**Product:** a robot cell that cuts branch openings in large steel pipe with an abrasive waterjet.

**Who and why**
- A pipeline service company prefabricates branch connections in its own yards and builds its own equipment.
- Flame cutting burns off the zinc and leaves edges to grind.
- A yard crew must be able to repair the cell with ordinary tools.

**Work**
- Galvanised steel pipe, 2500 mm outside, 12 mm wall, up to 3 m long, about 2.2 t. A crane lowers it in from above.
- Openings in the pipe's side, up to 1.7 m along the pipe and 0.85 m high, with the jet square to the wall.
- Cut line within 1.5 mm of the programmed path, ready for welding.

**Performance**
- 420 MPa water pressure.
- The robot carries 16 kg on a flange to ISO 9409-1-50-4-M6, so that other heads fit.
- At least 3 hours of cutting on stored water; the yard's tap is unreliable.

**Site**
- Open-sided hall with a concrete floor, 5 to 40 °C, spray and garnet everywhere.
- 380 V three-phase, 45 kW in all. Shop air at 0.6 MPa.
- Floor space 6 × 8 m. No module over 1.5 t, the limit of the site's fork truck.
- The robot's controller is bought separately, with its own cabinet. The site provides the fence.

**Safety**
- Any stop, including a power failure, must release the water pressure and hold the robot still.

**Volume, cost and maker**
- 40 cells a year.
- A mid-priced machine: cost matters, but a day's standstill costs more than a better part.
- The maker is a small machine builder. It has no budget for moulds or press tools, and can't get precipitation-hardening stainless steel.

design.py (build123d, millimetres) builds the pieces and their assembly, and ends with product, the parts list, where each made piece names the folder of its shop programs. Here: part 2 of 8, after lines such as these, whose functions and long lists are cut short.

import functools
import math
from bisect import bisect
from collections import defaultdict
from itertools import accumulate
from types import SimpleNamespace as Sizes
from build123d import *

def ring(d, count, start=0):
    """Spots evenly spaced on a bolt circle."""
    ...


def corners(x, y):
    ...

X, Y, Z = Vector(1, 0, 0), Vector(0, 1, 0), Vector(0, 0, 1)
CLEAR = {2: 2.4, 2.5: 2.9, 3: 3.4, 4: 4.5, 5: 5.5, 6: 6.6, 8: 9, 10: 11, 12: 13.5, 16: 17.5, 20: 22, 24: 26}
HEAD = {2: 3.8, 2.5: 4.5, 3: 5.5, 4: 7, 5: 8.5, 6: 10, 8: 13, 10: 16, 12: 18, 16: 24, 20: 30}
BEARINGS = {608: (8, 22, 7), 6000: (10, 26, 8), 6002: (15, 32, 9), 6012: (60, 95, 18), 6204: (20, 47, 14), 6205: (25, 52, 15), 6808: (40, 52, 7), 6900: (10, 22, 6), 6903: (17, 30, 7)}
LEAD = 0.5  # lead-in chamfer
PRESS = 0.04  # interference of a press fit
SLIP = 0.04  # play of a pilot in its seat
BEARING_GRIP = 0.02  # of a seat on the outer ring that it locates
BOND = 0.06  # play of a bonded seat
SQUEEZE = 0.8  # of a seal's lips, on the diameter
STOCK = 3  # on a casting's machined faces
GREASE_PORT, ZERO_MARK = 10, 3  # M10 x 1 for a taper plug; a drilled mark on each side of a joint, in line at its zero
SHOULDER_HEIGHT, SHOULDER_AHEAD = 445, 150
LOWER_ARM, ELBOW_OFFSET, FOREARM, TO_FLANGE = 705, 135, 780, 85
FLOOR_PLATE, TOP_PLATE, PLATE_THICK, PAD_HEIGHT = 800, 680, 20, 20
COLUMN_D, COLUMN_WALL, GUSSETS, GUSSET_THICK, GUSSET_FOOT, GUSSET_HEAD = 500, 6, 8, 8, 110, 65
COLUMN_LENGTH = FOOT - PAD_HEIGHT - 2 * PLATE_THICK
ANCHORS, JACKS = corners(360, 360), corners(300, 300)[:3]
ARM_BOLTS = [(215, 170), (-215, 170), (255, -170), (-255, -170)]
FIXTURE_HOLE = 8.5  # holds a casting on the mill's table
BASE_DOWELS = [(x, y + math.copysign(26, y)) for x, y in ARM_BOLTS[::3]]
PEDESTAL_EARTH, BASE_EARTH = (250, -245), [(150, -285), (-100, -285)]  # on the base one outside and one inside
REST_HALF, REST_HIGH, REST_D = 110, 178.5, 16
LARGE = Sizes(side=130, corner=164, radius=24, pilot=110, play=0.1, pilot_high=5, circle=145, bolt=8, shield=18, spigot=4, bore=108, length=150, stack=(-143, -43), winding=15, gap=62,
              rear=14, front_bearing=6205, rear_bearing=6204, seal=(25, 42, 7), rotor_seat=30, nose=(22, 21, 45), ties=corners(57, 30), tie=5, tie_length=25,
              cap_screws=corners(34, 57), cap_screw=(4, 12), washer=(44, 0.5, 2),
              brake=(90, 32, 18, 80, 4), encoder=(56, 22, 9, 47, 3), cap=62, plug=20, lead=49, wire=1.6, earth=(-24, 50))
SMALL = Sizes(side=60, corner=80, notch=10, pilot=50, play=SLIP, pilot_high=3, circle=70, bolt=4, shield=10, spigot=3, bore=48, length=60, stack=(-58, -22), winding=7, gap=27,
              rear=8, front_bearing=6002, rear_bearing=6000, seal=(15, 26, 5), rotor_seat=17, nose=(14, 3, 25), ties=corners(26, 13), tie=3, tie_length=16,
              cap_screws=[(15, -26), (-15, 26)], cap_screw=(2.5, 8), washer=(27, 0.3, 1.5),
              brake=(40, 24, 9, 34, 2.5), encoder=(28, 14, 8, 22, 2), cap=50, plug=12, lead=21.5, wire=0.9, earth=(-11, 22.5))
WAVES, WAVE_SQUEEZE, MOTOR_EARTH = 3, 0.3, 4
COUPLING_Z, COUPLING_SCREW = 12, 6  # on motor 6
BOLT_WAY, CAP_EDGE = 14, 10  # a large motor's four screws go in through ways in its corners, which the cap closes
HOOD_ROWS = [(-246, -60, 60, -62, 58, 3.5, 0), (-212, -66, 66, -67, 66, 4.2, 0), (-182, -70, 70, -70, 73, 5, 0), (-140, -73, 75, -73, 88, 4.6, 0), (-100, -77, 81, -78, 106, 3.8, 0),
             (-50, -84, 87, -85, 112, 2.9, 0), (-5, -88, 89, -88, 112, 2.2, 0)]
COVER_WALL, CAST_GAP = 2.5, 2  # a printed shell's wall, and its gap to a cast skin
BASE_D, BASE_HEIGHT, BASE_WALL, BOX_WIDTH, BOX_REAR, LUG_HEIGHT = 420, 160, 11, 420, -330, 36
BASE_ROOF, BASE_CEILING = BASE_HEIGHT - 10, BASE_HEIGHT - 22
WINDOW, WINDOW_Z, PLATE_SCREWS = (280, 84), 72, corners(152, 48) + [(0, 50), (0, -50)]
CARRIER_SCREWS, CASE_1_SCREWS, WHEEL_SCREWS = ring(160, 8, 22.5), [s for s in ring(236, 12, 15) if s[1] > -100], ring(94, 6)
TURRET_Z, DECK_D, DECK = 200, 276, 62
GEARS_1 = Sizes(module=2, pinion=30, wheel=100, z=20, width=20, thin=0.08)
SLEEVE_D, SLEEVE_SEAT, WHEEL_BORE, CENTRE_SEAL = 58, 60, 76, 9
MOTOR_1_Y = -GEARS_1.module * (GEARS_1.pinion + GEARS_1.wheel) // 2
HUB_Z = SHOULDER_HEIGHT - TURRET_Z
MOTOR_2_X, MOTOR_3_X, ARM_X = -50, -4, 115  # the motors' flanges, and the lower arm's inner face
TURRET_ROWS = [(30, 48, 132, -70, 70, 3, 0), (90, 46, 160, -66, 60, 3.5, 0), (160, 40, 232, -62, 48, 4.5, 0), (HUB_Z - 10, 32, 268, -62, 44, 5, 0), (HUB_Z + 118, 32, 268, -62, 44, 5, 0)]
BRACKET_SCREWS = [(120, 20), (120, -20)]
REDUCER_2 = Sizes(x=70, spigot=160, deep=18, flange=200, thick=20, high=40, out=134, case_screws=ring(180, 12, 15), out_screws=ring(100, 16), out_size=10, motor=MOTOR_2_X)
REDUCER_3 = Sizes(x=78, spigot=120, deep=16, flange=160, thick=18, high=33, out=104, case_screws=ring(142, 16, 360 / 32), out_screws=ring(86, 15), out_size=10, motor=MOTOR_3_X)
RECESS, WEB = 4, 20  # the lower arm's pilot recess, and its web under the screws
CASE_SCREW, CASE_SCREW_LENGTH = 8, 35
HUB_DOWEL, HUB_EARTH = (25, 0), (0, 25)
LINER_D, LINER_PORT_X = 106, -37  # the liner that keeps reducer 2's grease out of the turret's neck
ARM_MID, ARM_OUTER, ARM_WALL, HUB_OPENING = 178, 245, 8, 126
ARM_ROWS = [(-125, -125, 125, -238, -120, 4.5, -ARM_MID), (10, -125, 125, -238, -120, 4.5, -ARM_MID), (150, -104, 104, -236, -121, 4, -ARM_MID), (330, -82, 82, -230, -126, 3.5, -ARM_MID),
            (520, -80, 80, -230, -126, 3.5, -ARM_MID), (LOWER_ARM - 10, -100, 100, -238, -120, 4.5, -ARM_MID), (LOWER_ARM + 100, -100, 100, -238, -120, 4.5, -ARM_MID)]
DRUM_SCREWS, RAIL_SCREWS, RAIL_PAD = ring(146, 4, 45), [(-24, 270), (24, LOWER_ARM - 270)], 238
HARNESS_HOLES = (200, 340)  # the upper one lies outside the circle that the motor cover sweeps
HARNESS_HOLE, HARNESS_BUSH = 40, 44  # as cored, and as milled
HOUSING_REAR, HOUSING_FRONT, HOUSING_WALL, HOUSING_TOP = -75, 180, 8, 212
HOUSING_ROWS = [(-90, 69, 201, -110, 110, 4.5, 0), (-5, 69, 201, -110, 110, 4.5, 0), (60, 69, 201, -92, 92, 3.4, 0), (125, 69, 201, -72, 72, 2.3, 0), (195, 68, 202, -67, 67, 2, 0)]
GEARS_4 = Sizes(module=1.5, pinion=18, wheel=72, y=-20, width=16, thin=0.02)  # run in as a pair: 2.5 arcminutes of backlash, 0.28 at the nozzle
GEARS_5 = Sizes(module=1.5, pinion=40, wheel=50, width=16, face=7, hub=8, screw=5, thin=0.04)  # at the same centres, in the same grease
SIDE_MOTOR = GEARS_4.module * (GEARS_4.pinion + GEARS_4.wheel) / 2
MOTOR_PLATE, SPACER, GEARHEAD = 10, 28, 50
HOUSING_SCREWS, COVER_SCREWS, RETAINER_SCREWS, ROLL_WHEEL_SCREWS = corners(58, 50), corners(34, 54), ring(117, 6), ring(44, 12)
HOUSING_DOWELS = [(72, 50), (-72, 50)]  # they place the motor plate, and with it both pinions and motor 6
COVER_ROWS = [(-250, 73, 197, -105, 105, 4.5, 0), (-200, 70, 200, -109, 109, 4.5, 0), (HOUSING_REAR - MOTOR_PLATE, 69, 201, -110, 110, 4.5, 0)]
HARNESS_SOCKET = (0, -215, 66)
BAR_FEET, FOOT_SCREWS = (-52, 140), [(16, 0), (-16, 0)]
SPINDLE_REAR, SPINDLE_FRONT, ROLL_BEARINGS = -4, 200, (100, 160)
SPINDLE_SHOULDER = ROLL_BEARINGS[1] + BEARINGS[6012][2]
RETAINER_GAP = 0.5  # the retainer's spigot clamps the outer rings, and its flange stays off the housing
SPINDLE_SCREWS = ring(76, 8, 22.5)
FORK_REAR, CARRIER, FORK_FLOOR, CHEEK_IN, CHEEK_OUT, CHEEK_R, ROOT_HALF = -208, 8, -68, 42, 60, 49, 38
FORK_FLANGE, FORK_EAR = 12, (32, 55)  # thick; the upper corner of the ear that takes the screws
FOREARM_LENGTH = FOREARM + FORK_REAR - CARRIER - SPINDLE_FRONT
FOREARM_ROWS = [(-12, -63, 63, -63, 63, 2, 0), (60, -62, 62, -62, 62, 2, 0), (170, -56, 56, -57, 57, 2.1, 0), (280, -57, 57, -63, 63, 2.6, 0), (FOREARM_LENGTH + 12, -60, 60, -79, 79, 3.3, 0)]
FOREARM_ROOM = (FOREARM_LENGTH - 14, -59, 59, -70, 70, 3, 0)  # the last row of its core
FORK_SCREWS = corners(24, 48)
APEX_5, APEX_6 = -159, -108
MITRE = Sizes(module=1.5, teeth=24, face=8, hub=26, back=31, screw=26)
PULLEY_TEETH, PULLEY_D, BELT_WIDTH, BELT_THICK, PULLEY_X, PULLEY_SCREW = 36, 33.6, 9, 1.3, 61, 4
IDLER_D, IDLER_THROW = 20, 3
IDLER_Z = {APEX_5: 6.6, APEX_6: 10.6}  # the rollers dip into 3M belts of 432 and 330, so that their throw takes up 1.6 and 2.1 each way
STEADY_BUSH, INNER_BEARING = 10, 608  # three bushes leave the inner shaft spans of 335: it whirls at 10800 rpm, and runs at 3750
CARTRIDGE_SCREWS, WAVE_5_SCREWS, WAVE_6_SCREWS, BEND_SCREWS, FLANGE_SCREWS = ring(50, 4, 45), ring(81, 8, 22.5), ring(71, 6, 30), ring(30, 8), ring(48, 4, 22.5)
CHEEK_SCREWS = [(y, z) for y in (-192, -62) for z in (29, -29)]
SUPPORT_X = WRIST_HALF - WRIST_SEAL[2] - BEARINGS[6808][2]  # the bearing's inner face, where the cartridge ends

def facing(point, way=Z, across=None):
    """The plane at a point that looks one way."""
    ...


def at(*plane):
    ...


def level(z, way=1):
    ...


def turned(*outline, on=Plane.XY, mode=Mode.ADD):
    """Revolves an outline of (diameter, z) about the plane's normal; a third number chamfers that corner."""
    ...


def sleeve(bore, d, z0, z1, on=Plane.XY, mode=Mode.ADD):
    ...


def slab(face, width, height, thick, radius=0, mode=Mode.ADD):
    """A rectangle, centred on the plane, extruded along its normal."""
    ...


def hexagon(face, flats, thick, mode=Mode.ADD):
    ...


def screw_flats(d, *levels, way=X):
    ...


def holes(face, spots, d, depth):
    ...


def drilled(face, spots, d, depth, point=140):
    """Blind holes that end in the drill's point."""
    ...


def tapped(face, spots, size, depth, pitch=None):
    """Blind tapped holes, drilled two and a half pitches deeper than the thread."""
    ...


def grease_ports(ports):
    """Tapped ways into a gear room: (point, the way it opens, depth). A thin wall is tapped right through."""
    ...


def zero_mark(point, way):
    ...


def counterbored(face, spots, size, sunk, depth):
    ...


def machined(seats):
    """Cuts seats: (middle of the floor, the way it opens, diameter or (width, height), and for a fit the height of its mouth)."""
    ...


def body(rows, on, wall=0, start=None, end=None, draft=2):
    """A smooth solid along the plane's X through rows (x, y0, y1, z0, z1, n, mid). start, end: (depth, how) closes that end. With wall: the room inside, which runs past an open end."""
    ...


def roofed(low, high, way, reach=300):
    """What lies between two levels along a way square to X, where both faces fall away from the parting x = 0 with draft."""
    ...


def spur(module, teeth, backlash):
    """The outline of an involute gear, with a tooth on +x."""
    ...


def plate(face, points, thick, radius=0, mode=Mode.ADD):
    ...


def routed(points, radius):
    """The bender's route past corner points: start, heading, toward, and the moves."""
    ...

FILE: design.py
def make_column():
    with BuildPart() as column:
        sleeve(COLUMN_D - 2 * COLUMN_WALL, COLUMN_D, 0, COLUMN_LENGTH)
    return column.part


def make_gusset():
    with BuildPart() as gusset:
        with BuildSketch(level(-GUSSET_THICK / 2)):
            Polygon((12, 0), (GUSSET_FOOT, 0), (GUSSET_FOOT, 20), (GUSSET_HEAD, COLUMN_LENGTH), (12, COLUMN_LENGTH), (0, COLUMN_LENGTH - 12), (0, 12), align=None)
        extrude(amount=GUSSET_THICK)
    return gusset.part


def make_top_plate():
    with BuildPart() as plate:
        slab(level(-PLATE_THICK), TOP_PLATE, TOP_PLATE, PLATE_THICK, 40)
        holes(level(0), [(0, 0)], 300, PLATE_THICK)
        holes(level(0), ARM_BOLTS + JACKS, 16, PLATE_THICK)
        holes(level(0), BASE_DOWELS, 10, PLATE_THICK)
        holes(level(0), [PEDESTAL_EARTH], 6, PLATE_THICK)
    return plate.part


def coil_rest_route():
    y, z = REST_HALF, REST_HIGH
    return routed([(0, -y, 0), (0, -y, z), (0, y, z), (0, y, 0)], 2 * REST_D)


def make_anchor():
    """Its stud runs on 170 deep into the concrete, where it is bonded"""
    with BuildPart() as anchor:
        turned((0, 0), (70, 0), (70, 6), (40, PAD_HEIGHT), (20, PAD_HEIGHT), (20, PAD_HEIGHT + PLATE_THICK + 28, 1), (0, PAD_HEIGHT + PLATE_THICK + 28))
    return anchor.part


def make_eye_bolt():
    with BuildPart() as bolt:
        turned((0, -20), (16, -20, 0.6), (16, 0), (35, 0), (30, 12), (0, 12))
        with Locations(at((0, 0, 34), Y)):
            Torus(24, 7)
    return bolt.part


# Servo motors

def stations(m):
    """Along the motor: the housing's rear, the rear shield's back, the brake's and the encoder's."""
    housing = -m.shield - m.length
    return housing, housing - m.rear, housing - m.rear - m.brake[1], housing - m.rear - m.brake[1] - m.encoder[1]


def motor_outline(m, z):
    with BuildSketch(level(z)) as outline:
        if m is SMALL:
            Rectangle(m.side, m.side)
            with Locations(corners(m.side / 2, m.side / 2)):
                RectangleRounded(2 * m.notch, 2 * m.notch, m.notch / 3, mode=Mode.SUBTRACT)
        else:
            RectangleRounded(m.side, m.side, m.radius)
    return outline.sketch


def bolt_ways(m):
    return [] if m is SMALL else ring(m.circle, 4, 45)


def make_motor_housing(m):
    rear = stations(m)[0]
    with BuildPart() as housing:
        extrude(motor_outline(m, rear), m.length)
        holes(level(-m.shield), bolt_ways(m), BOLT_WAY, m.length)
        turned((0, rear), (m.bore - 3 + 2 * LEAD, rear), (m.bore - 3, rear + LEAD), (m.bore - 3, m.stack[0]), (m.bore, m.stack[0]), (m.bore, -m.shield - LEAD), (m.bore + 2 * LEAD, -m.shield), (0, -m.shield), mode=Mode.SUBTRACT)
        for face in (level(-m.shield), level(rear, -1)):
            tapped(face, m.ties, m.tie, m.tie_length + m.tie + 3 - m.shield)
    return housing.part


def make_front_shield(m):
    bore, seat, width = BEARINGS[m.front_bearing]
    back, spigot, floor = -m.shield - m.spigot, m.bore - SLIP, -m.shield - m.spigot + width + m.washer[2]
    with BuildPart() as shield:
        turned((seat, back, LEAD), (spigot, back, LEAD), (spigot, -m.shield), (m.corner, -m.shield), (m.corner, 0), (m.pilot - m.play, 0), (m.pilot - m.play, m.pilot_high, LEAD), (bore + 4, m.pilot_high),
               (bore + 4, back + width + 1 + m.seal[2]), (m.seal[1], back + width + 1 + m.seal[2]), (m.seal[1], floor), (seat, floor))
        slab(level(back), m.side, m.side, 40, mode=Mode.INTERSECT)
        holes(level(0), ring(m.circle, 4, 45), CLEAR[m.bolt], m.shield)
        counterbored(level(0), m.ties, m.tie, m.tie + 1, m.shield)
    return shield.part


def make_wave_washer(m):
    """Between the front bearing's outer ring, at z = 0, and the floor of its seat. It clings in the seat, and so is captive when the shield goes on."""
    bore, thick, room = m.washer
    swing, points = room + WAVE_SQUEEZE - thick, 8 * WAVES
    height = lambda k: (room - thick + swing * math.cos(math.tau * WAVES * k / points)) / 2
    rims = [Edge.make_spline([Vector(x, y, height(k)) for k, (x, y) in enumerate(ring(d, points))], periodic=True) for d in (bore, BEARINGS[m.front_bearing][1] + PRESS)]
    with BuildPart() as washer:
        add(Solid.extrude(Face.make_surface_from_curves(*rims), Z * thick))
    return washer.part


def make_rear_shield(m):
    _, outside, width = BEARINGS[m.rear_bearing]
    rear, back, *_ = stations(m)
    front, spigot, seat = rear + m.spigot, m.bore - 3 - SLIP, outside - BEARING_GRIP
    with BuildPart() as shield:
        extrude(motor_outline(m, back), m.rear)
        holes(level(rear), bolt_ways(m), BOLT_WAY, m.rear)
        turned((0, rear), (spigot, rear), (spigot, front, LEAD), (0, front))
        turned((0, back), (outside - 6, back), (outside - 6, front - width), (seat, front - width), (seat, front - LEAD), (seat + 2 * LEAD, front), (0, front), mode=Mode.SUBTRACT)
        holes(level(rear), m.ties, CLEAR[m.tie], m.rear)
        holes(level(front), ring(m.brake[3], 2), m.brake[4], front - back)
        holes(level(front), [(0, m.lead)], CLEAR[m.brake[4]], front - back)  # for the winding's leads
        holes(level(rear), [m.earth], MOTOR_EARTH, m.rear)
        holes(level(back, -1), m.cap_screws, m.cap_screw[0], m.rear)
    return shield.part


def make_lead_bush(m):
    with BuildPart() as bush:
        sleeve(2.4 * m.wire, CLEAR[m.brake[4]] - BOND, 0, m.rear)
    return bush.part


def cap_room(m):
    """Hollows a motor's cap for brake, encoder and wires, and makes the holes for its screws and its socket."""
    _, back, *_ = stations(m)
    end = back - m.cap
    turned((0, end + 3), (m.bore, end + 3, 3 if m is SMALL else 15), (m.bore, back), (0, back), mode=Mode.SUBTRACT)
    holes(level(back), [m.earth], 3 * MOTOR_EARTH, m.cap - (3 if m is SMALL else 18))
    holes(level(back), m.ties, math.ceil(HEAD[m.tie] + 0.5), m.tie + 1)  # over the heads of the shield's own screws
    counterbored(level(back - 2 * m.cap, -1), m.cap_screws, m.cap_screw[0], 2 * m.cap - m.tie, 2 * m.cap)
    holes(facing((0, m.side / 2, end + m.plug + 3), Y), [(0, 0)], m.plug + 0.2, m.side / 4)


def make_motor_cap(m):
    with BuildPart() as cap:
        extrude(motor_outline(m, stations(m)[1] - m.cap), m.cap)
        rim = cap.faces().sort_by(Axis.Z)[0].edges()
        chamfer(rim, m.notch / 8) if m is SMALL else fillet(rim, CAP_EDGE)
        cap_room(m)
    return cap.part


def make_elbow_hood():
    m, along = LARGE, Plane((0, 0, 0), Z, -Y)
    back = stations(m)[1]
    socket = facing((0, m.side / 2, back - m.cap + m.plug + 3), Y)
    housing = [(y, low - CAST_GAP, high + CAST_GAP, left - CAST_GAP, right + CAST_GAP, *rest) for y, low, high, left, right, *rest in [(-120, *HOUSING_ROWS[0][1:]), *HOUSING_ROWS[1:]]]
    with BuildPart() as room:
        add(body(HOOD_ROWS, along, COVER_WALL, draft=0))
        slab(level(back, -1), 300, 300, 100, mode=Mode.SUBTRACT)
    with BuildPart() as hood:
        add(body(HOOD_ROWS, along, start=(22, "flat"), draft=0))
        add(room.part, mode=Mode.SUBTRACT)
        add(body(housing, Plane((0, 0, -MOTOR_3_X), -X, Z), draft=0), mode=Mode.SUBTRACT)
        sleeve(0, m.plug + 8, -12, 0, socket)
        sleeve(0, m.plug + 10, 0, 10, socket, Mode.SUBTRACT)
        cap_room(m)
    return hood.part


def make_motor_shaft(m):
    (front, *_), (back, _, narrow) = BEARINGS[m.front_bearing], BEARINGS[m.rear_bearing]
    rear, _, brake, encoder = stations(m)
    seat, nose = m.rotor_seat, m.nose
    with BuildPart() as shaft:
        turned((0, encoder + 2), (m.encoder[2], encoder + 2, LEAD), (m.encoder[2], brake), (m.brake[2], brake), (m.brake[2], rear + m.spigot - narrow), (back, rear + m.spigot - narrow), (back, rear + m.spigot),
               (1.35 * back, rear + m.spigot), (1.35 * back, m.stack[0] - 2), (seat, m.stack[0] - 2, LEAD), (seat, m.stack[1]), (seat + 3, m.stack[1]), (seat + 3, -m.shield - m.spigot),
               (front, -m.shield - m.spigot), (front, nose[1]), (nose[0], nose[1]), (nose[0], nose[2], LEAD), (0, nose[2]))
        if m is SMALL:
            screw_flats(nose[0], COUPLING_Z + COUPLING_SCREW)
    return shaft.part


def make_stator(m):
    (z0, z1), end = m.stack, m.bore - 14 * m.side / 130
    with BuildPart() as stator:
        turned((m.gap, z0), (m.gap + 4, z0), (m.gap + 4, z0 - m.winding, 1), (end, z0 - m.winding, 2), (end, z0), (m.bore - BOND, z0, LEAD), (m.bore - BOND, z1), (end, z1), (end, z1 + m.winding, 2), (m.gap + 4, z1 + m.winding, 1), (m.gap + 4, z1), (m.gap, z1))
    return stator.part


def make_rotor(m):
    with BuildPart() as rotor:
        sleeve(m.rotor_seat - PRESS, m.gap - 1.2, *m.stack)
    return rotor.part


def make_brake(m):
    d, long, bore, circle, size = m.brake
    _, back, brake, _ = stations(m)
    with BuildPart() as unit:
        sleeve(1.8 * bore + 0.2, d, brake, back)
        holes(level(back), ring(circle, 2), CLEAR[size], long)
        holes(level(brake, -1), ring(m.encoder[3], 2, 90), m.encoder[4], 10)
    return unit.part


def make_brake_hub(m):
    _, back, brake, _ = stations(m)
    with BuildPart() as hub:
        sleeve(m.brake[2] - PRESS, 1.8 * m.brake[2], brake + 4, back - 1)
    return hub.part


def make_encoder(m):
    d, long, bore, circle, size = m.encoder
    *_, brake, encoder = stations(m)
    with BuildPart() as unit:
        sleeve(2 * bore + 0.2, d, encoder, brake)
        holes(level(brake), ring(circle, 2, 90), CLEAR[size], long)
    return unit.part


def make_encoder_hub(m):
    *_, brake, encoder = stations(m)
    with BuildPart() as hub:
        sleeve(m.encoder[2] + SLIP, 2 * m.encoder[2], encoder + 2, brake - 1)
    return hub.part


def make_motor_plug(d):
    """A keyed socket with its angled plug, which leads off along +x."""
    with BuildPart() as plug:
        turned((0, -0.45 * d), (d, -0.45 * d), (d, 0), (1.25 * d, 0), (1.25 * d, 0.6 * d), (1.1 * d, 0.6 * d), (1.1 * d, 1.8 * d, 0.2 * d), (0, 1.8 * d))
        turned((0, 0), (d, 0), (d, 1.4 * d), (0.7 * d, 1.8 * d), (0, 1.8 * d), on=facing((0, 0, 1.2 * d), X))
    return plug.part


# Base and axis 1

LUG_HOLES, CARRIER_HOLES = [(x + math.copysign(25, x), y) for x, y in ARM_BOLTS], ring(170, 8)
BASE_SEATS = {"foot": ((0, -50, 0), (0, 0, -1), (660, 640)), "reducer face": ((0, 0, BASE_HEIGHT), (0, 0, 1), 230), "reducer pilot": ((0, 0, BASE_HEIGHT - 28), (0, 0, 1), 120, 28),
              **{f"lug {k + 1}": ((x, y, LUG_HEIGHT), (0, 0, 1), 36) for k, (x, y) in enumerate(ARM_BOLTS)},
              "plug plate's face": ((0, BOX_REAR, WINDOW_Z), (0, -1, 0), (340, 124)), "window": ((0, BOX_REAR + 22, WINDOW_Z), (0, -1, 0), WINDOW)}


def base_plan(inset, z):
    with BuildSketch(level(z)) as plan:
        Circle(BASE_D / 2 - inset)
        with Locations((0, (BOX_REAR - 7 + inset - 60) / 2)):
            RectangleRounded(BOX_WIDTH - 2 * inset, -BOX_REAR + 7 - inset - 60, 36 - inset)
    return plan.sketch


@functools.cache
def base_casting():
    """The skin, and the core with its prints."""
    with BuildPart() as skin:
        extrude(base_plan(0, -STOCK), BASE_ROOF + STOCK, taper=2)
        fillet(skin.faces().sort_by(Axis.Z)[-1].edges(), 18)
        turned((0, 0), (212, 0), (212, BASE_HEIGHT - 12), (204, BASE_HEIGHT + STOCK), (0, BASE_HEIGHT + STOCK))
        for x, y in ARM_BOLTS:
            with BuildSketch(level(-STOCK)) as lug:
                SlotCenterPoint((0.82 * x, y if y < 0 else 0.82 * y), (x, y), 76)
            extrude(lug.sketch, LUG_HEIGHT + 2 * STOCK, taper=6)
    with BuildPart() as room:
        extrude(base_plan(BASE_WALL, -STOCK), BASE_CEILING + STOCK, taper=2)
        fillet(room.faces().sort_by(Axis.Z)[-1].edges(), 8)
        extrude(base_plan(BASE_WALL, -STOCK), -30, taper=5)
        turned((0, BASE_HEIGHT - 23), (112, BASE_HEIGHT - 23), (107, BASE_HEIGHT + 30), (0, BASE_HEIGHT + 30))
    return skin.part, [room.part]


def make_base():
    skin, cores = base_casting()
    with BuildPart() as base:
        add(skin)
        add(cores, mode=Mode.SUBTRACT)
        machined(BASE_SEATS)
        holes(level(LUG_HEIGHT), ARM_BOLTS, CLEAR[16], LUG_HEIGHT)
        holes(level(LUG_HEIGHT + STOCK), LUG_HOLES, FIXTURE_HOLE, LUG_HEIGHT + STOCK)
        holes(level(BASE_HEIGHT), CARRIER_HOLES, FIXTURE_HOLE, 22)
        counterbored(level(BASE_CEILING, -1), CARRIER_SCREWS, 10, 2, 22)
        holes(facing((0, BOX_REAR, WINDOW_Z), -Y), PLATE_SCREWS, 5, 20)
        holes(level(LUG_HEIGHT + STOCK), BASE_DOWELS, 10, LUG_HEIGHT + STOCK)
        holes(level(BASE_ROOF), BASE_EARTH, 6, BASE_ROOF - BASE_CEILING)
        zero_mark((-DECK_D / 2 - 10, 0, BASE_ROOF), Z)
    return base.part


def make_reducer_1_carrier():
    with BuildPart() as carrier:
        turned((80, -5), (120 - SLIP, -5, LEAD), (120 - SLIP, 0), (190, 0), (190, 11), (170, 11), (170, 22), (184, 22), (184, 38), (170, 38), (170, 54), (112, 54), (112, 47), (80, 47), (80, 38), (92, 38), (92, 28), (80, 28))
        holes(level(0, -1), CARRIER_SCREWS, 10, 20)
    return carrier.part


def make_reducer_1_case():
    with BuildPart() as case:
        turned((170.1, 12), (256, 12, 1), (256, 40), (212 - SLIP, 40), (212 - SLIP, 54, 1), (170.1, 54), (170.1, 38.05), (184.1, 38.05), (184.1, 21.95), (170.1, 21.95))
        holes(level(40), CASE_1_SCREWS, CLEAR[8], 28)
    return case.part


def make_reducer_1_input():
    with BuildPart() as gear:
        turned((64, 20), (79.9, 20), (79.9, 28.05), (91.9, 28.05), (91.9, 37.95), (79.9, 37.95), (79.9, 48), (110, 48), (110, 60), (WHEEL_BORE - SLIP, 60), (WHEEL_BORE - SLIP, 66, LEAD), (64, 66))
        holes(level(60), WHEEL_SCREWS, 6, 12)
    return gear.part


def make_centre_wheel():
    g = GEARS_1
    with BuildPart() as wheel:
        extrude(spur(g.module, g.wheel, g.thin), g.width)
        turned((0, 0), (WHEEL_BORE + 2 * LEAD, 0), (WHEEL_BORE, LEAD), (WHEEL_BORE, g.width), (0, g.width), mode=Mode.SUBTRACT)
        holes(level(g.width), WHEEL_SCREWS, CLEAR[6], g.width)
    return wheel.part


def make_pinion(g, bore):
    with BuildPart() as pinion:
        extrude(spur(g.module, g.pinion, g.thin), g.width + 2)
        turned((0, 0), (bore - PRESS + 2 * LEAD, 0), (bore - PRESS, LEAD), (bore - PRESS, g.width + 2), (0, g.width + 2), mode=Mode.SUBTRACT)
    return pinion.part


def make_cable_sleeve():
    """Bonded tight into the turret's deck; the centre wheel's seal runs on it."""
    seat = SLEEVE_SEAT - BOND
    with BuildPart() as tube:
        turned((52, -110, 1), (SLEEVE_D, -110, 1), (SLEEVE_D, -20), (seat - 0.6, -20), (seat, -19), (seat, 0), (70, 0), (70, 6, 1), (52, 6, 2))
    return tube.part


def make_grease_liner():
    """Along axis 2, from the motor's pilot to the floor of the reducer's."""
    r, d = REDUCER_2, LINER_D - 0.3
    start, floor = r.motor + 6, r.x - r.deep - 2
    with BuildPart() as liner:
        turned((d - 6, start), (d, start, 1), (d, floor - 3), (r.spigot - 16, floor - 3), (r.spigot - 16, floor), (r.spigot - 1, floor), (r.spigot - 1, floor + 1.5), (r.out + 4, floor + 1.5), (r.out + 4, floor), (d - 6, floor))
        holes(facing((0, d / 2, LINER_PORT_X), Y), [(0, 0)], 8, 5)
    return liner.part


def reducer_seats(r, y, z):
    return {"reducer face": ((r.x, y, z), (1, 0, 0), r.flange + 14), "reducer pilot": ((r.x - r.deep - 2, y, z), (1, 0, 0), r.spigot, r.deep + 2),
            "motor face": ((r.motor, y, z), (-1, 0, 0), (136, 136)), "motor pilot": ((r.motor + 6, y, z), (-1, 0, 0), LARGE.pilot, 6)}


def reducer_holes(r, y, z):
    tapped(facing((r.x, y, z), X), r.case_screws, CASE_SCREW, CASE_SCREW_LENGTH - r.thick + 3)
    tapped(facing((r.motor, y, z), -X), ring(LARGE.circle, 4, 45), LARGE.bolt, 18)


DECK_HOLES = corners(105, 60)
TURRET_GREASE = [((DECK_D / 2, 0, 22), X, 36), ((-DECK_D / 2, 0, 40), -X, 36), ((LINER_PORT_X, SHOULDER_AHEAD, HUB_Z + 92), Z, 44)]  # into and out of axis 1, into axis 2
TURRET_SEATS = {**reducer_seats(REDUCER_2, SHOULDER_AHEAD, HUB_Z),
                "underside": ((0, 0, 0), (0, 0, -1), DECK_D + 14), "case pilot and wheel room": ((0, 0, 49), (0, 0, -1), 212, 49), "sleeve bore": ((0, 0, DECK + 8), (0, 0, -1), SLEEVE_SEAT, 21),
                "motor 1 face": ((0, MOTOR_1_Y, DECK), (0, 0, 1), (136, 136)), "motor 1 pilot": ((0, MOTOR_1_Y, DECK - 6), (0, 0, 1), LARGE.pilot, 6), "pinion room": ((0, MOTOR_1_Y, 15), (0, 0, 1), 72),
                "bracket pad": ((125, 0, DECK), (0, 0, 1), (64, 90)),
                "liner seat": ((MOTOR_2_X + 26, SHOULDER_AHEAD, HUB_Z), (-1, 0, 0), LINER_D), "grease port's face": (TURRET_GREASE[2][0], (0, 0, 1), 18)}


@functools.cache
def turret_casting():
    """Skin, cores and core prints."""
    upright, hub = Plane((0, 0, 0), Z, -X), facing((0, SHOULDER_AHEAD, HUB_Z), X)
    face, motor = REDUCER_2.x + STOCK, MOTOR_2_X - STOCK
    with BuildPart() as skin:
        turned((0, -9), (DECK_D, -9), (DECK_D, DECK + 7, 8), (0, DECK + 7))
        turned((0, 2), (100, 2), (116, 36), (196, 44), (196, DECK + 7, 6), (0, DECK + 7), on=facing((0, MOTOR_1_Y, 0)))
        add(roofed(-5.8, DECK + 6, Z), mode=Mode.INTERSECT)
        add(body(TURRET_ROWS, upright, end=(118, "z")))
        turned((0, motor), (184, motor, 4), (196, 0), (216, 0), (208, face), (0, face), on=hub)
    with BuildPart() as neck:
        add(body([(DECK + 2, *TURRET_ROWS[1][1:3], *TURRET_ROWS[0][3:]), *TURRET_ROWS[1:]], upright, 13, start=(20, "flat"), end=(118, "z")))
        slab(facing((motor + 27, SHOULDER_AHEAD, HUB_Z), X), 400, 500, face - motor - 55, mode=Mode.INTERSECT)
        turned((0, motor - 30), (94, motor - 30), (100, motor), (104, 0), (152, 0), (150, face), (144, face + 30), (0, face + 30), on=hub)
    with BuildPart() as room:
        turned((0, -50), (203, -50), (203, 46, 8), (0, 46))
        add(roofed(-48, 60, Z), mode=Mode.INTERSECT)
    return skin.part, [neck.part, room.part]


def make_turret():
    skin, cores = turret_casting()
    with BuildPart() as turret:
        add(skin)
        add(cores, mode=Mode.SUBTRACT)
        machined(TURRET_SEATS)
        reducer_holes(REDUCER_2, SHOULDER_AHEAD, HUB_Z)
        tapped(level(0, -1), [(x, -y) for x, y in CASE_1_SCREWS], 8, 15)
        tapped(level(DECK), BRACKET_SCREWS, 8, 18)
        holes(level(DECK + 6), DECK_HOLES, FIXTURE_HOLE, DECK + 6)
        holes(facing((0, MOTOR_1_Y, DECK)), ring(LARGE.circle, 4, 45), LARGE.bolt, 30)
        grease_ports(TURRET_GREASE)
        zero_mark((-DECK_D / 2, 0, 10), -X)
        zero_mark((20, TURRET_ROWS[-1][2], HUB_Z), Y)
    return turret.part


# Axes 2 and 3

def make_reducer_case(r):
    d = r.out + 0.1
    with BuildPart() as case:
        turned((d, -r.deep), (r.spigot - SLIP, -r.deep, 1), (r.spigot - SLIP, 0), (r.flange, 0), (r.flange, r.thick, 1), (r.spigot, r.thick), (r.spigot, r.high, 1), (d, r.high), (d, 16.05), (d + 8, 16.05), (d + 8, -0.05), (d, -0.05))
        holes(level(r.thick), r.case_screws, CLEAR[CASE_SCREW], r.thick)
    return case.part


def make_reducer_output(r):
    face = ARM_X + RECESS - r.x
    with BuildPart() as carrier:
        turned((24.2, -r.deep), (r.out, -r.deep), (r.out, 0), (r.out + 8, 0), (r.out + 8, 16), (r.out, 16), (r.out, face, LEAD), (0, face), (0, 26), (24.2, 26))
        holes(level(face), r.out_screws, r.out_size, 2 * r.out_size)
        holes(level(face), [HUB_DOWEL], 12, 12)
        holes(level(face), [(0, 0)], GREASE_PORT, face)
    return carrier.part


def make_input_gear(r):
    d, start, end = LARGE.nose
    tip = r.x + 24 - r.motor
    with BuildPart() as gear:
        turned((d - PRESS, start, LEAD), (36, start), (36, end + 8, 4), (24, end + 8), (24, tip, 1), (0, tip), (0, end + 1), (d - PRESS, end + 1))
    return gear.part


HUBS = {"shoulder": (0, REDUCER_2), "elbow": (LOWER_ARM, REDUCER_3)}
ARM_SEATS = {**{f"{name} face": ((ARM_X, 0, z), (-1, 0, 0), r.out + 50) for name, (z, r) in HUBS.items()},
             **{f"{name} recess": ((ARM_X + RECESS, 0, z), (-1, 0, 0), r.out + SLIP, RECESS) for name, (z, r) in HUBS.items()},
             **{f"{name} screw face": ((ARM_X + RECESS + WEB, 0, z), (1, 0, 0), HUB_OPENING - 8) for name, (z, r) in HUBS.items()},
             **{f"{name} drum face": ((ARM_OUTER, 0, z), (1, 0, 0), 190) for name, (z, r) in HUBS.items()},
             **{f"rail pad {k + 1}": ((RAIL_PAD, y, z), (1, 0, 0), 50) for k, (y, z) in enumerate(RAIL_SCREWS)},
             **{f"harness hole {k + 1}": ((ARM_X + 24, 0, z), (-1, 0, 0), HARNESS_BUSH) for k, z in enumerate(HARNESS_HOLES)}}
ARM_GREASE = [((ARM_X + RECESS + WEB, 0, z), X, WEB) for z, _ in HUBS.values()]  # the grease leaves here, once it has passed through the reducer


@functools.cache
def lower_arm_casting():
    upright, ends = Plane((0, 0, 0), Z, -X), dict(start=(125, "z"), end=(100, "z"))
    inner, outer, web = ARM_X - STOCK, ARM_OUTER + STOCK, ARM_X + RECESS + WEB + 2
    with BuildPart() as skin:
        add(body(ARM_ROWS, upright, **ends))
        for z, r in HUBS.values():
            turned((0, inner), (r.out + 26, inner), (r.out + 34, ARM_MID - 30), (174, ARM_MID + 30), (168, outer), (0, outer), on=facing((0, 0, z), X))
        for y, z in RAIL_SCREWS:
            turned((0, ARM_MID + 30), (48, ARM_MID + 30), (36, RAIL_PAD + STOCK), (0, RAIL_PAD + STOCK), on=facing((0, y, z), X))
    with BuildPart() as core:
        add(body(ARM_ROWS, upright, ARM_WALL, **ends))
        for z, r in HUBS.values():
            hub = facing((0, 0, z), X)
            turned((0, inner), (r.out + 50, inner), (r.out + 16, web), (0, web), on=hub, mode=Mode.SUBTRACT)
            turned((0, outer - 24), (160, outer - 24), (190, outer), (0, outer), on=hub, mode=Mode.SUBTRACT)
            turned((0, ARM_MID), (HUB_OPENING + 4, ARM_MID), (HUB_OPENING, outer), (HUB_OPENING - 6, outer + 40), (0, outer + 40), on=hub)
        for y, z in RAIL_SCREWS:
            turned((0, RAIL_PAD - 24), (22, RAIL_PAD - 24), (40, RAIL_PAD), (0, RAIL_PAD), on=facing((0, y, z), X), mode=Mode.SUBTRACT)
        for z in HARNESS_HOLES:
            turned((0, inner - 20), (HARNESS_HOLE - 4, inner - 20), (HARNESS_HOLE + 2, ARM_MID), (0, ARM_MID), on=facing((0, 0, z), X))
    return skin.part, [core.part]


def make_lower_arm():
    skin, cores = lower_arm_casting()
    with BuildPart() as arm:
        add(skin)
        add(cores, mode=Mode.SUBTRACT)
        machined(ARM_SEATS)
        for z, r in HUBS.values():
            holes(facing((ARM_X + RECESS + WEB, 0, z), X), r.out_screws, CLEAR[r.out_size], WEB)
            tapped(facing((ARM_OUTER, 0, z), X), DRUM_SCREWS, 5, 11)
            holes(facing((ARM_X + RECESS + WEB, 0, z), X), [HUB_DOWEL], 12, WEB)
        tapped(facing((ARM_X + RECESS + WEB, 0, 0), X), [HUB_EARTH], 6, 10)
        grease_ports(ARM_GREASE)
        zero_mark((ARM_MID - 20, ARM_ROWS[0][2], 0), Y)
        zero_mark((ARM_MID - 20, ARM_ROWS[-1][1], LOWER_ARM), -Y)
        tapped(facing((RAIL_PAD, 0, 0), X), RAIL_SCREWS, 8, 17)
        holes(facing((RAIL_PAD, 0, 0), X), [(0, z) for z in HARNESS_HOLES], FIXTURE_HOLE, 30)
    return arm.part


def make_harness_bush():
    d = HARNESS_BUSH
    with BuildPart() as bush:
        turned((d - 6, -22, 1), (d + SQUEEZE, -22, 1), (d + SQUEEZE, 0), (d + 8, 0), (d + 8, 3, 1), (d - 6, 3, 2))
    return bush.part


# Arm housing and axis 4

HOUSING_SEATS = {**reducer_seats(REDUCER_3, 0, 0),
                 "rear face": ((0, HOUSING_REAR, ELBOW_OFFSET), (0, -1, 0), (250, 160)), "front face": ((0, HOUSING_FRONT, ELBOW_OFFSET), (0, 1, 0), 150),
                 "bearing bore": ((0, ROLL_BEARINGS[0], ELBOW_OFFSET), (0, 1, 0), BEARINGS[6012][1], HOUSING_FRONT - ROLL_BEARINGS[0]),
                 **{f"bar pad {k + 1}": ((0, y, HOUSING_TOP), (0, 0, 1), (80, 56)) for k, y in enumerate(BAR_FEET)}}
HOUSING_GREASE = [((35, -86, 0), -Y, 26), *(((s * HOUSING_ROWS[0][4], -35, ELBOW_OFFSET + 15 * s), X * s, 12) for s in (1, -1))]  # into axis 3; into and out of the wrist motors' gear room

@functools.cache
def housing_casting():
    along, elbow, roll = Plane((0, 0, 0), Y, X), facing((0, 0, 0), X), facing((0, 0, ELBOW_OFFSET), Y)
    face, motor = REDUCER_3.x + STOCK, MOTOR_3_X - STOCK
    with BuildPart() as skin:
        add(body(HOUSING_ROWS, along))
        add(roofed(HOUSING_REAR - 5, HOUSING_FRONT + 4, Y), mode=Mode.INTERSECT)
        turned((0, motor), (175, motor), (176, 0), (168, face), (0, face), on=elbow)
        with BuildSketch(elbow) as web:
            Polygon((-66, 30), (80, 20), (120, 110), (-66, 110), align=None)
        extrude(web.sketch, 46, taper=3)
        for y in BAR_FEET:
            add(Solid.make_loft([Wire.make_ellipse(37 - k, 22 - k, facing((0, y, HOUSING_TOP - 26 + 10 * k))) for k in (0, 3.2)]) & roofed(0, HOUSING_TOP + STOCK, Z))
    with BuildPart() as room:
        add(body([(-120, *HOUSING_ROWS[0][1:]), *HOUSING_ROWS[1:3], (92, 80, 190, -56, 56, 2.2, 0)], along, HOUSING_WALL, end=(14, "flat")))
        turned((0, 60), (86, 60), (86, HOUSING_FRONT + 40), (0, HOUSING_FRONT + 40), on=roll)
        add(roofed(-118, HOUSING_FRONT + 38, Y), mode=Mode.INTERSECT)
        turned((0, 66), (176, 66), (196, 120), (0, 120), on=elbow, mode=Mode.SUBTRACT)
        for x, z in HOUSING_SCREWS + HOUSING_DOWELS:
            turned((0, -50), (16, -50), (22, -84), (0, -84), on=facing((x, 0, ELBOW_OFFSET + z), Y), mode=Mode.SUBTRACT)
    with BuildPart() as drum:
        turned((0, motor - 30), (94, motor - 30), (100, motor), (101, 16), (128, 24), (128, 46), (111, 54), (110, face), (104, face + 30), (0, face + 30), on=elbow)
    return skin.part, [room.part, drum.part]


def make_arm_housing():
    skin, cores = housing_casting()
    with BuildPart() as housing:
        add(skin)
        add(cores, mode=Mode.SUBTRACT)
        machined(HOUSING_SEATS)
        reducer_holes(REDUCER_3, 0, 0)
        tapped(rear := facing((0, HOUSING_REAR, ELBOW_OFFSET), -Y), HOUSING_SCREWS, 6, 17)
        drilled(rear, HOUSING_DOWELS, 6, 10)
        tapped(facing((0, HOUSING_FRONT, ELBOW_OFFSET), Y), RETAINER_SCREWS, 5, 18)
        for y in BAR_FEET:
            tapped(facing((0, y, HOUSING_TOP)), FOOT_SCREWS, 6, 12)
        holes(facing((0, BAR_FEET[0], HOUSING_TOP)), [(0, 0)], 9, 30)  # reaches the bend wheel's set screw; the bar's foot closes it
        grease_ports(HOUSING_GREASE)
        zero_mark((55, -85, 0), -Y)
    return housing.part


def make_spindle():
    bore, nut = BEARINGS[6012][0], ROLL_BEARINGS[0]
    with BuildPart() as spindle:
        turned((30, SPINDLE_REAR, LEAD), (56 - SLIP, SPINDLE_REAR, LEAD), (56 - SLIP, nut - 14), (bore, nut - 14, 1), (bore, nut - 2), (bore - 2.4, nut - 2), (bore - 2.4, nut + 1), (bore, nut + 1), (bore, SPINDLE_SHOULDER), (70, SPINDLE_SHOULDER), (70, SPINDLE_FRONT - 10), (96, SPINDLE_FRONT - 10), (96, SPINDLE_FRONT),
               (56 - SLIP, SPINDLE_FRONT), (56 - SLIP, SPINDLE_FRONT + 5, LEAD), (25, SPINDLE_FRONT + 5), (25, SPINDLE_REAR + BEARINGS[6903][2]), (30, SPINDLE_REAR + BEARINGS[6903][2]))
        holes(level(SPINDLE_FRONT), SPINDLE_SCREWS, 6, 10)
        tapped(level(SPINDLE_REAR, -1), ROLL_WHEEL_SCREWS, 5, 10)
    return spindle.part


def make_bearing_spacer():
    _, outside, wide = BEARINGS[6012]
    with BuildPart() as spacer:
        turned((84, 0), (outside - 0.2, 0, LEAD), (outside - 0.2, ROLL_BEARINGS[1] - ROLL_BEARINGS[0] - wide, LEAD), (84, ROLL_BEARINGS[1] - ROLL_BEARINGS[0] - wide))
    return spacer.part


def make_retainer():
    spigot, nose = BEARINGS[6012][1] - SLIP, SPINDLE_SHOULDER - HOUSING_FRONT
    with BuildPart() as retainer:
        turned((76, nose), (spigot, nose, LEAD), (spigot, RETAINER_GAP), (132, RETAINER_GAP), (132, 9, 1), (85, 9, LEAD), (85, 2), (76, 2))
        holes(level(9), RETAINER_SCREWS, CLEAR[5], 9)
        zero_mark((0, -66, 4), -Y)
    return retainer.part


def make_lock_nut():
    with BuildPart() as nut:
        turned((60, -11), (80, -11, 1), (80, -2), (70, -2), (70, 0), (60, 0))
        with PolarLocations(40, 4):
            Box(6, 7, 22, mode=Mode.SUBTRACT)
    return nut.part


def make_roll_wheel():
    g = GEARS_4
    with BuildPart() as wheel:
        extrude(spur(g.module, g.wheel, g.thin), g.width + 2)
        turned((0, 0), (25, 0), (25, g.width), (56, g.width), (56, g.width + 2 - LEAD), (56 + 2 * LEAD, g.width + 2), (0, g.width + 2), mode=Mode.SUBTRACT)
        holes(level(g.width), ROLL_WHEEL_SCREWS, CLEAR[5], g.width)
    return wheel.part


def make_bend_wheel():
    g = GEARS_5
    with BuildPart() as wheel:
        extrude(Pos(0, 0, g.hub) * Rot(0, 0, -90) * spur(g.module, g.wheel, g.thin), g.face)
        sleeve(0, 30, 0, g.hub)
        holes(level(g.hub + g.face), [(0, 0)], 17, g.hub + g.face)
        holes(facing((15, 0, g.screw), X), [(0, 0)], 4, 10)
    return wheel.part


PLATE_SEATS = {f"pilot {k + 4}": ((x, 0, -0.5), (0, 0, 1), SMALL.pilot, MOTOR_PLATE + 0.5) for k, x in enumerate((-SIDE_MOTOR, SIDE_MOTOR, 0))}


def make_motor_plate():
    with BuildPart() as plate:
        slab(level(0), 220, 132, MOTOR_PLATE, 42)
        machined(PLATE_SEATS)
        for x, d in ((-SIDE_MOTOR, CLEAR[4]), (SIDE_MOTOR, 4), (0, 4)):
            holes(facing((x, 0, MOTOR_PLATE)), ring(SMALL.circle, 4, 45), d, MOTOR_PLATE)
        holes(level(MOTOR_PLATE), HOUSING_SCREWS, CLEAR[6], MOTOR_PLATE)
        holes(level(0, -1), HOUSING_DOWELS, 6, MOTOR_PLATE)
        holes(level(MOTOR_PLATE), COVER_SCREWS, 4, MOTOR_PLATE)
    return plate.part


def make_motor_spacer():
    m = SMALL
    with BuildPart() as spacer:
        turned((m.pilot, 0, LEAD), (m.corner, 0), (m.corner, SPACER), (m.pilot - SLIP, SPACER), (m.pilot - SLIP, SPACER + 3, LEAD), (40, SPACER + 3), (40, 4), (m.pilot, 4))
        slab(level(0), m.side, m.side, 40, mode=Mode.INTERSECT)
        holes(level(SPACER), ring(m.circle, 4, 45), CLEAR[4], SPACER)
    return spacer.part


def make_gearhead():
    with BuildPart() as case:
        slab(level(0), 60, 60, 12, 6)
        turned((0, -3), (SMALL.pilot - SLIP, -3, LEAD), (SMALL.pilot - SLIP, 0), (56, 0), (56, GEARHEAD, 2), (0, GEARHEAD))
        turned((0, -3), (24.1, -3), (24.1, 24), (40.1, 24), (40.1, 44.05), (16.1, 44.05), (16.1, GEARHEAD), (0, GEARHEAD), mode=Mode.SUBTRACT)
        holes(level(0, -1), ring(SMALL.circle, 4, 45), 4, 12)
    return case.part


def make_gearhead_input():
    with BuildPart() as sun:
        turned((14 - PRESS, -2), (24, -2), (24, 23.5), (0, 23.5), (0, 16), (14 - PRESS, 16))
    return sun.part


def make_gearhead_output():
    with BuildPart() as carrier:
        turned((0, 24.05), (40, 24.05), (40, 44), (16, 44), (16, GEARHEAD + 4), (12, GEARHEAD + 4), (12, GEARHEAD + 22, LEAD), (0, GEARHEAD + 22))
    return carrier.part


def make_coupling():
    with BuildPart() as coupling:
        turned((14, 0), (26, 0, 1), (26, 30, 1), (14, 30), (8, 27), (0, 27), (0, 13), (14, 13))
        with BuildSketch(level(16)):
            Circle(5.02)
            with Locations((-6.02, 0)):
                Rectangle(4, 10, mode=Mode.SUBTRACT)
        extrude(amount=14, mode=Mode.SUBTRACT)
        holes(facing((13, 0, COUPLING_SCREW), X), [(0, 0)], 4, 7)
    return coupling.part


def make_motor_cover():
    along, rim = Plane((0, 0, 0), Y, X), HOUSING_REAR - MOTOR_PLATE
    with BuildPart() as cover:
        add(body(COVER_ROWS, along, start=(30, "flat"), draft=0))
        add(body(COVER_ROWS, along, 3, start=(30, "flat"), draft=0), mode=Mode.SUBTRACT)
        for x, z in COVER_SCREWS:
            slab(facing((x, rim, ELBOW_OFFSET + z * 1.04), -Y), 14, 15, 8, 3)
        holes(facing((0, rim - 8, ELBOW_OFFSET), -Y), COVER_SCREWS, CLEAR[4], 8)
        holes(facing((0, -260, ELBOW_OFFSET), -Y), COVER_SCREWS, 9, 260 + rim - 8)
        sleeve(0, 48, 0, 11, facing(HARNESS_SOCKET))
        holes(inside := facing(HARNESS_SOCKET).offset(19), [(0, 0)], 32.5, 19)
        holes(inside, [(0, 0)], 48, 8)
    return cover.part


def make_bulkhead():
    """A keyed socket with its straight plug."""
    with BuildPart() as socket:
        turned((0, -17), (32, -17, 1), (32, 0), (40, 0), (40, 18, 2), (34, 18), (34, 40), (24, 50), (0, 50))
    return socket.part


# Forearm and wrist

FOREARM_PAD, PAD_SCREWS = (76.5, 135, 0), [(0, 12), (0, -12)]
FOREARM_SEATS = {"rear face": ((0, 0, 0), (0, -1, 0), 146), "spindle pilot": ((0, 22, 0), (0, -1, 0), 56, 22), "front face": ((0, FOREARM_LENGTH, 0), (0, 1, 0), (180, 146)),
                 "carrier pilot": ((0, FOREARM_LENGTH - 30, 0), (0, 1, 0), 92, 30), "bracket pad": (FOREARM_PAD, (1, 0, 0), 66)}


@functools.cache
def forearm_casting():
    along, roll = Plane((0, 0, 0), Y, X), facing((0, 0, 0), Y)
    with BuildPart() as skin:
        add(body(FOREARM_ROWS, along))
        add(roofed(-4, FOREARM_LENGTH + 4, Y), mode=Mode.INTERSECT)
        with BuildSketch(facing((50, *FOREARM_PAD[1:]), X)) as pad:
            SlotOverall(52, 28, rotation=90)
        extrude(pad.sketch, FOREARM_PAD[0] + STOCK - 50, taper=5)
    with BuildPart() as core:
        add(body([(10, *FOREARM_ROWS[0][1:]), *FOREARM_ROWS[1:4], FOREARM_ROOM], along, 7, start=(12, "flat"), end=(16, "flat")))
        turned((0, -40), (48, -40), (48, 60), (86, 60), (86, FOREARM_LENGTH + 40), (0, FOREARM_LENGTH + 40), on=roll)
        add(roofed(-38, FOREARM_LENGTH + 38, Y), mode=Mode.INTERSECT)
    return skin.part, [core.part]


def make_forearm():
    skin, cores = forearm_casting()
    with BuildPart() as forearm:
        add(skin)
        add(cores, mode=Mode.SUBTRACT)
        machined(FOREARM_SEATS)
        holes(facing((0, 24, 0), Y), SPINDLE_SCREWS, CLEAR[6], 24)
        tapped(facing((0, FOREARM_LENGTH, 0), Y), FORK_SCREWS, 6, 13)
        tapped(facing(FOREARM_PAD, X), PAD_SCREWS, 6, 12)
        zero_mark((0, 8, FOREARM_ROWS[0][2]), Z)
    return forearm.part


def make_shaft_carrier():
    seat = BEARINGS[6903][1]
    front = APEX_5 - MITRE.back - FORK_REAR - 1
    with BuildPart() as carrier:
        turned((seat, -CARRIER - 5, LEAD), (92 - SLIP, -CARRIER - 5, LEAD), (92 - SLIP, -CARRIER), (126, -CARRIER), (126, 0), (50 - SLIP, 0), (50 - SLIP, front, LEAD), (27, front), (27, front - 2), (seat, front - 2))
        slab(level(-20), 2 * CHEEK_OUT, 2 * FORK_EAR[1], 60, mode=Mode.INTERSECT)
        holes(level(0), FORK_SCREWS, CLEAR[6], CARRIER)
    return carrier.part


OUTER_SHAFT = (-70, FOREARM + APEX_5 - 13)  # its ends, from the elbow
INNER_SHAFT = (-84, FOREARM + FORK_FLOOR - 12)  # its bearing in the fork locates it, and it floats in the coupling
INNER_FLAT = FOREARM + APEX_6 - MITRE.screw  # under the mitre gear's set screw
INNER_SEAT = BEARINGS[INNER_BEARING][0] + BEARING_GRIP / 2
OUTER_FLATS = (BAR_FEET[0], FOREARM + APEX_5 - MITRE.screw)
FRONT_FLOAT = 1  # the rear bearing locates the outer shaft, and the front one floats in its carrier
FRONT_BEARING = FOREARM + APEX_5 - MITRE.back - 3 - BEARINGS[6903][2] - FRONT_FLOAT


def make_outer_shaft():
    (rear, front), collar = OUTER_SHAFT, SPINDLE_REAR + BEARINGS[6903][2]
    with BuildPart() as shaft:
        turned((12, rear), (17, rear, LEAD), (17, collar), (20, collar), (20, FRONT_BEARING), (17, FRONT_BEARING), (17, front, LEAD), (12, front))
        screw_flats(17, *OUTER_FLATS)
    return shaft.part


def make_inner_shaft():
    (rear, front), wide = INNER_SHAFT, BEARINGS[INNER_BEARING][2]
    with BuildPart() as shaft:
        turned((0, rear), (10, rear, 1), (10, front - wide, 0.3), (INNER_SEAT, front - wide), (INNER_SEAT, front, LEAD), (0, front))
        slab(facing((4, 0, rear), X), 12, 26, 2, mode=Mode.SUBTRACT)
        screw_flats(10, INNER_FLAT)
    return shaft.part


def make_steady_bush():
    with BuildPart() as bush:
        turned((10.06, 0, 0.3), (12 - BOND, 0), (12 - BOND, STEADY_BUSH), (10.06, STEADY_BUSH, 0.3))
    return bush.part


def make_mitre(bore):
    """A straight mitre gear; its cones meet at the origin, and it has a tooth on +x."""
    m, cone = MITRE.module, MITRE.module * MITRE.teeth / 2 * math.sqrt(2)
    toe, along, out = 1 - MITRE.face / cone, (X + Z) / math.sqrt(2), (X - Z) / math.sqrt(2)
    involute = lambda r: math.tan(a := math.acos(min(1, cone * math.cos(math.radians(20)) / r))) - a
    half = lambda h: (math.pi * m / 2 + 0.16) / (2 * cone) - involute(cone) + involute(cone + h)
    flank = [((cone + h) * math.cos(half(h)) - cone, (cone + h) * math.sin(half(h))) for h in (-1.25 * m, -0.5 * m, 0.25 * m, 1.15 * m)]
    gap = [along * (cone + 0) + out * u + Y * v for u, v in flank + [(u, -v) for u, v in flank[::-1]]]
    spot = lambda h, f: (2 * f * (along * cone + out * h).X, f * (along * cone + out * h).Z)
    with BuildPart() as gear:
        turned((bore, spot(-2 * m, toe)[1]), spot(-2 * m, toe), spot(m, toe), spot(m, 1), spot(-2.5 * m, 1), (MITRE.hub, spot(-2.5 * m, 1)[1]), (MITRE.hub, MITRE.back), (bore, MITRE.back))
        cutter = Solid.make_loft([Wire.make_polygon([p * f for p in gap]) for f in (toe - 0.05, 1.05)], ruled=True)
        add([cutter.rotate(Axis.Z, (k + 0.5) * 360 / MITRE.teeth) for k in range(MITRE.teeth)], mode=Mode.SUBTRACT)
        holes(facing((MITRE.hub / 2, 0, MITRE.screw), X), [(0, 0)], 4, MITRE.hub / 2 - bore / 4)
    return gear.part


def make_pulley(bore):
    """HTD 3M: the hub from z = 0, then the flanged rim."""
    with BuildPart() as pulley:
        with BuildSketch(level(9)):
            Circle(PULLEY_D / 2)
            with PolarLocations(PULLEY_D / 2 - 0.3, PULLEY_TEETH):
                Circle(0.9, mode=Mode.SUBTRACT)
        extrude(amount=10)
        turned((0, 0), (26, 0), (26, 8), (38, 8), (38, 9), (0, 9))
        sleeve(0, 38, 19, 20)
        holes(level(20), [(0, 0)], bore, 20)
        holes(facing((13, 0, PULLEY_SCREW), X), [(0, 0)], 4, 13 - bore / 4)
    return pulley.part


def make_belt(apex):
    """Round both pulleys, and under the tensioner's roller, which stands toward -y."""
    far, roller, reach = X * -apex, Vector(-apex / 2, -IDLER_Z[apex]), (PULLEY_D + IDLER_D) / 2 + BELT_THICK
    dip = math.degrees(math.asin(reach / roller.length) + math.atan2(roller.Y, roller.X))
    near_way, far_way = (-Y).rotate(Axis.Z, dip), (-Y).rotate(Axis.Z, -dip)
    with BuildPart() as belt:
        for r, mode in ((PULLEY_D / 2 + BELT_THICK, Mode.ADD), (PULLEY_D / 2, Mode.SUBTRACT)):
            on, off = (roller - way * (reach - r) for way in (far_way, near_way))
            with BuildSketch():
                with BuildLine():
                    Line(Y * r, far + Y * r)
                    ThreePointArc(far + Y * r, far + X * r, far + far_way * r)
                    Line(far + far_way * r, on)
                    ThreePointArc(on, roller + Y * (reach - r), off)
                    Line(off, near_way * r)
                    ThreePointArc(near_way * r, X * -r, Y * r)
                make_face()
            extrude(amount=BELT_WIDTH / 2, both=True, mode=mode)
    return belt.part


def idler_spot(apex):
    """Where a cheek's belt tensioner is screwed on."""
    return apex / 2 + IDLER_THROW, IDLER_Z[apex]


def make_idler():
    """A roller on an eccentric, about its screw."""
    with BuildPart() as idler:
        hexagon(facing((-IDLER_THROW, 0, 0)), 15, 9.5)
        sleeve(0, IDLER_D, 9.5, 20.5, facing((-IDLER_THROW, 0, 0)))
        counterbored(level(20.5), [(0, 0)], 4, 12.5, 20.5)
    return idler.part


def make_cartridge():
    seat = BEARINGS[6900][1] - BEARING_GRIP
    with BuildPart() as cartridge:
        turned((seat, 33, LEAD), (MITRE.hub + 2, 33), (MITRE.hub + 2, SUPPORT_X), (40, SUPPORT_X, 1), (40, 55), (59, 55), (59, CHEEK_OUT, LEAD), (18, CHEEK_OUT), (18, 58), (seat, 58))
        holes(level(CHEEK_OUT), CARTRIDGE_SCREWS, CLEAR[4], 5)
    return cartridge.part


def make_cross_shaft():
    with BuildPart() as shaft:
        turned((0, 14), (10, 14, LEAD), (10, 39), (13, 39), (13, 52), (10, 52), (10, PULLEY_X + 19, LEAD), (0, PULLEY_X + 19))
        screw_flats(10, MITRE.screw, PULLEY_X + PULLEY_SCREW)
    return shaft.part


FORK_SEATS = {"strain wave recess": ((CHEEK_OUT - 6, 0, 0), (1, 0, 0), 91), "strain wave pilot": ((CHEEK_IN - 1, 0, 0), (1, 0, 0), 72, 13),
              **{f"cartridge recess {k}": ((s * 55, y, 0), (s, 0, 0), 60) for k, s, y in ((1, 1, APEX_5), (2, -1, APEX_6), (3, -1, 0))},
              **{f"cartridge bore {k}": ((s * deep, y, 0), (s, 0, 0), 40 + SLIP, 55 - deep) for k, s, y, deep in ((1, 1, APEX_5, 10), (2, -1, APEX_6, 10), (3, -1, 0, CHEEK_IN - 1))},
              "carrier pilot": ((0, FORK_REAR + 18, 0), (0, -1, 0), 50, 18)}


def fork_side(face, play=0):
    """The fork seen along axis 5, without its flange."""
    with BuildSketch(face) as side:
        Circle(CHEEK_R + play)
        Rectangle(-FORK_REAR, 2 * (ROOT_HALF + play), align=(Align.MAX, Align.CENTER))
        fillet(side.vertices().filter_by_position(Axis.X, -CHEEK_R, -1), 30 - play)
    return side.sketch


def make_fork():
    (x, z), rear = FORK_EAR, facing((0, FORK_REAR, 0), -Y)
    half = [(CHEEK_OUT, ROOT_HALF), (x, z), (-x, z), (-CHEEK_OUT, ROOT_HALF)]
    with BuildPart() as fork:
        extrude(fork_side(facing((0, 0, 0), X)), CHEEK_OUT, both=True)
        plate(rear.offset(-FORK_FLANGE), half + [(-a, -b) for a, b in half], FORK_FLANGE)
        slab(facing((0, FORK_FLOOR + 100, -CHEEK_R - 1)), 2 * CHEEK_IN, 200, 2 * CHEEK_R + 2, 11, Mode.SUBTRACT)
        machined(FORK_SEATS)
        holes(rear, [(0, 0)], 46, APEX_6 + 22 - FORK_REAR)
        holes(rear, [(0, 0)], BEARINGS[INNER_BEARING][1] + SLIP, INNER_SHAFT[1] - FOREARM - FORK_REAR + 1)  # the inner shaft's bearing is bonded in to a gauge, 1 off the floor
        holes(rear, FORK_SCREWS, CLEAR[6], FORK_FLANGE)
        holes(facing((CHEEK_OUT - 6, 0, 0), X), WAVE_5_SCREWS, 4, 12)
        holes(facing((-55, 0, 0), -X), CARTRIDGE_SCREWS, 4, 13)
        for face in (facing((55, APEX_5, 0), X), facing((-55, APEX_6, 0), -X)):
            tapped(face, CARTRIDGE_SCREWS, 4, 9)
        for way, apex in ((X, APEX_5), (-X, APEX_6)):
            tapped(facing(way * CHEEK_OUT, way), [*CHEEK_SCREWS, idler_spot(apex)], 4, 10)
        zero_mark((-CHEEK_IN - 5, 0, CHEEK_R), Z)
    return fork.part


def wrist_slot(wall):
    """Cuts the room in which the wrist body and the tool swing 120 degrees each way."""
    floor, far = FORK_FLOOR - 1 - wall, 2 * CHEEK_R
    back = floor - (far - ROOT_HALF) * math.tan(math.radians(30))
    plate(level(-1), [(far, -far), (far, far), (back, far), (floor, ROOT_HALF), (floor, -ROOT_HALF), (back, -far)], 1 + CHEEK_IN + wall, mode=Mode.SUBTRACT)
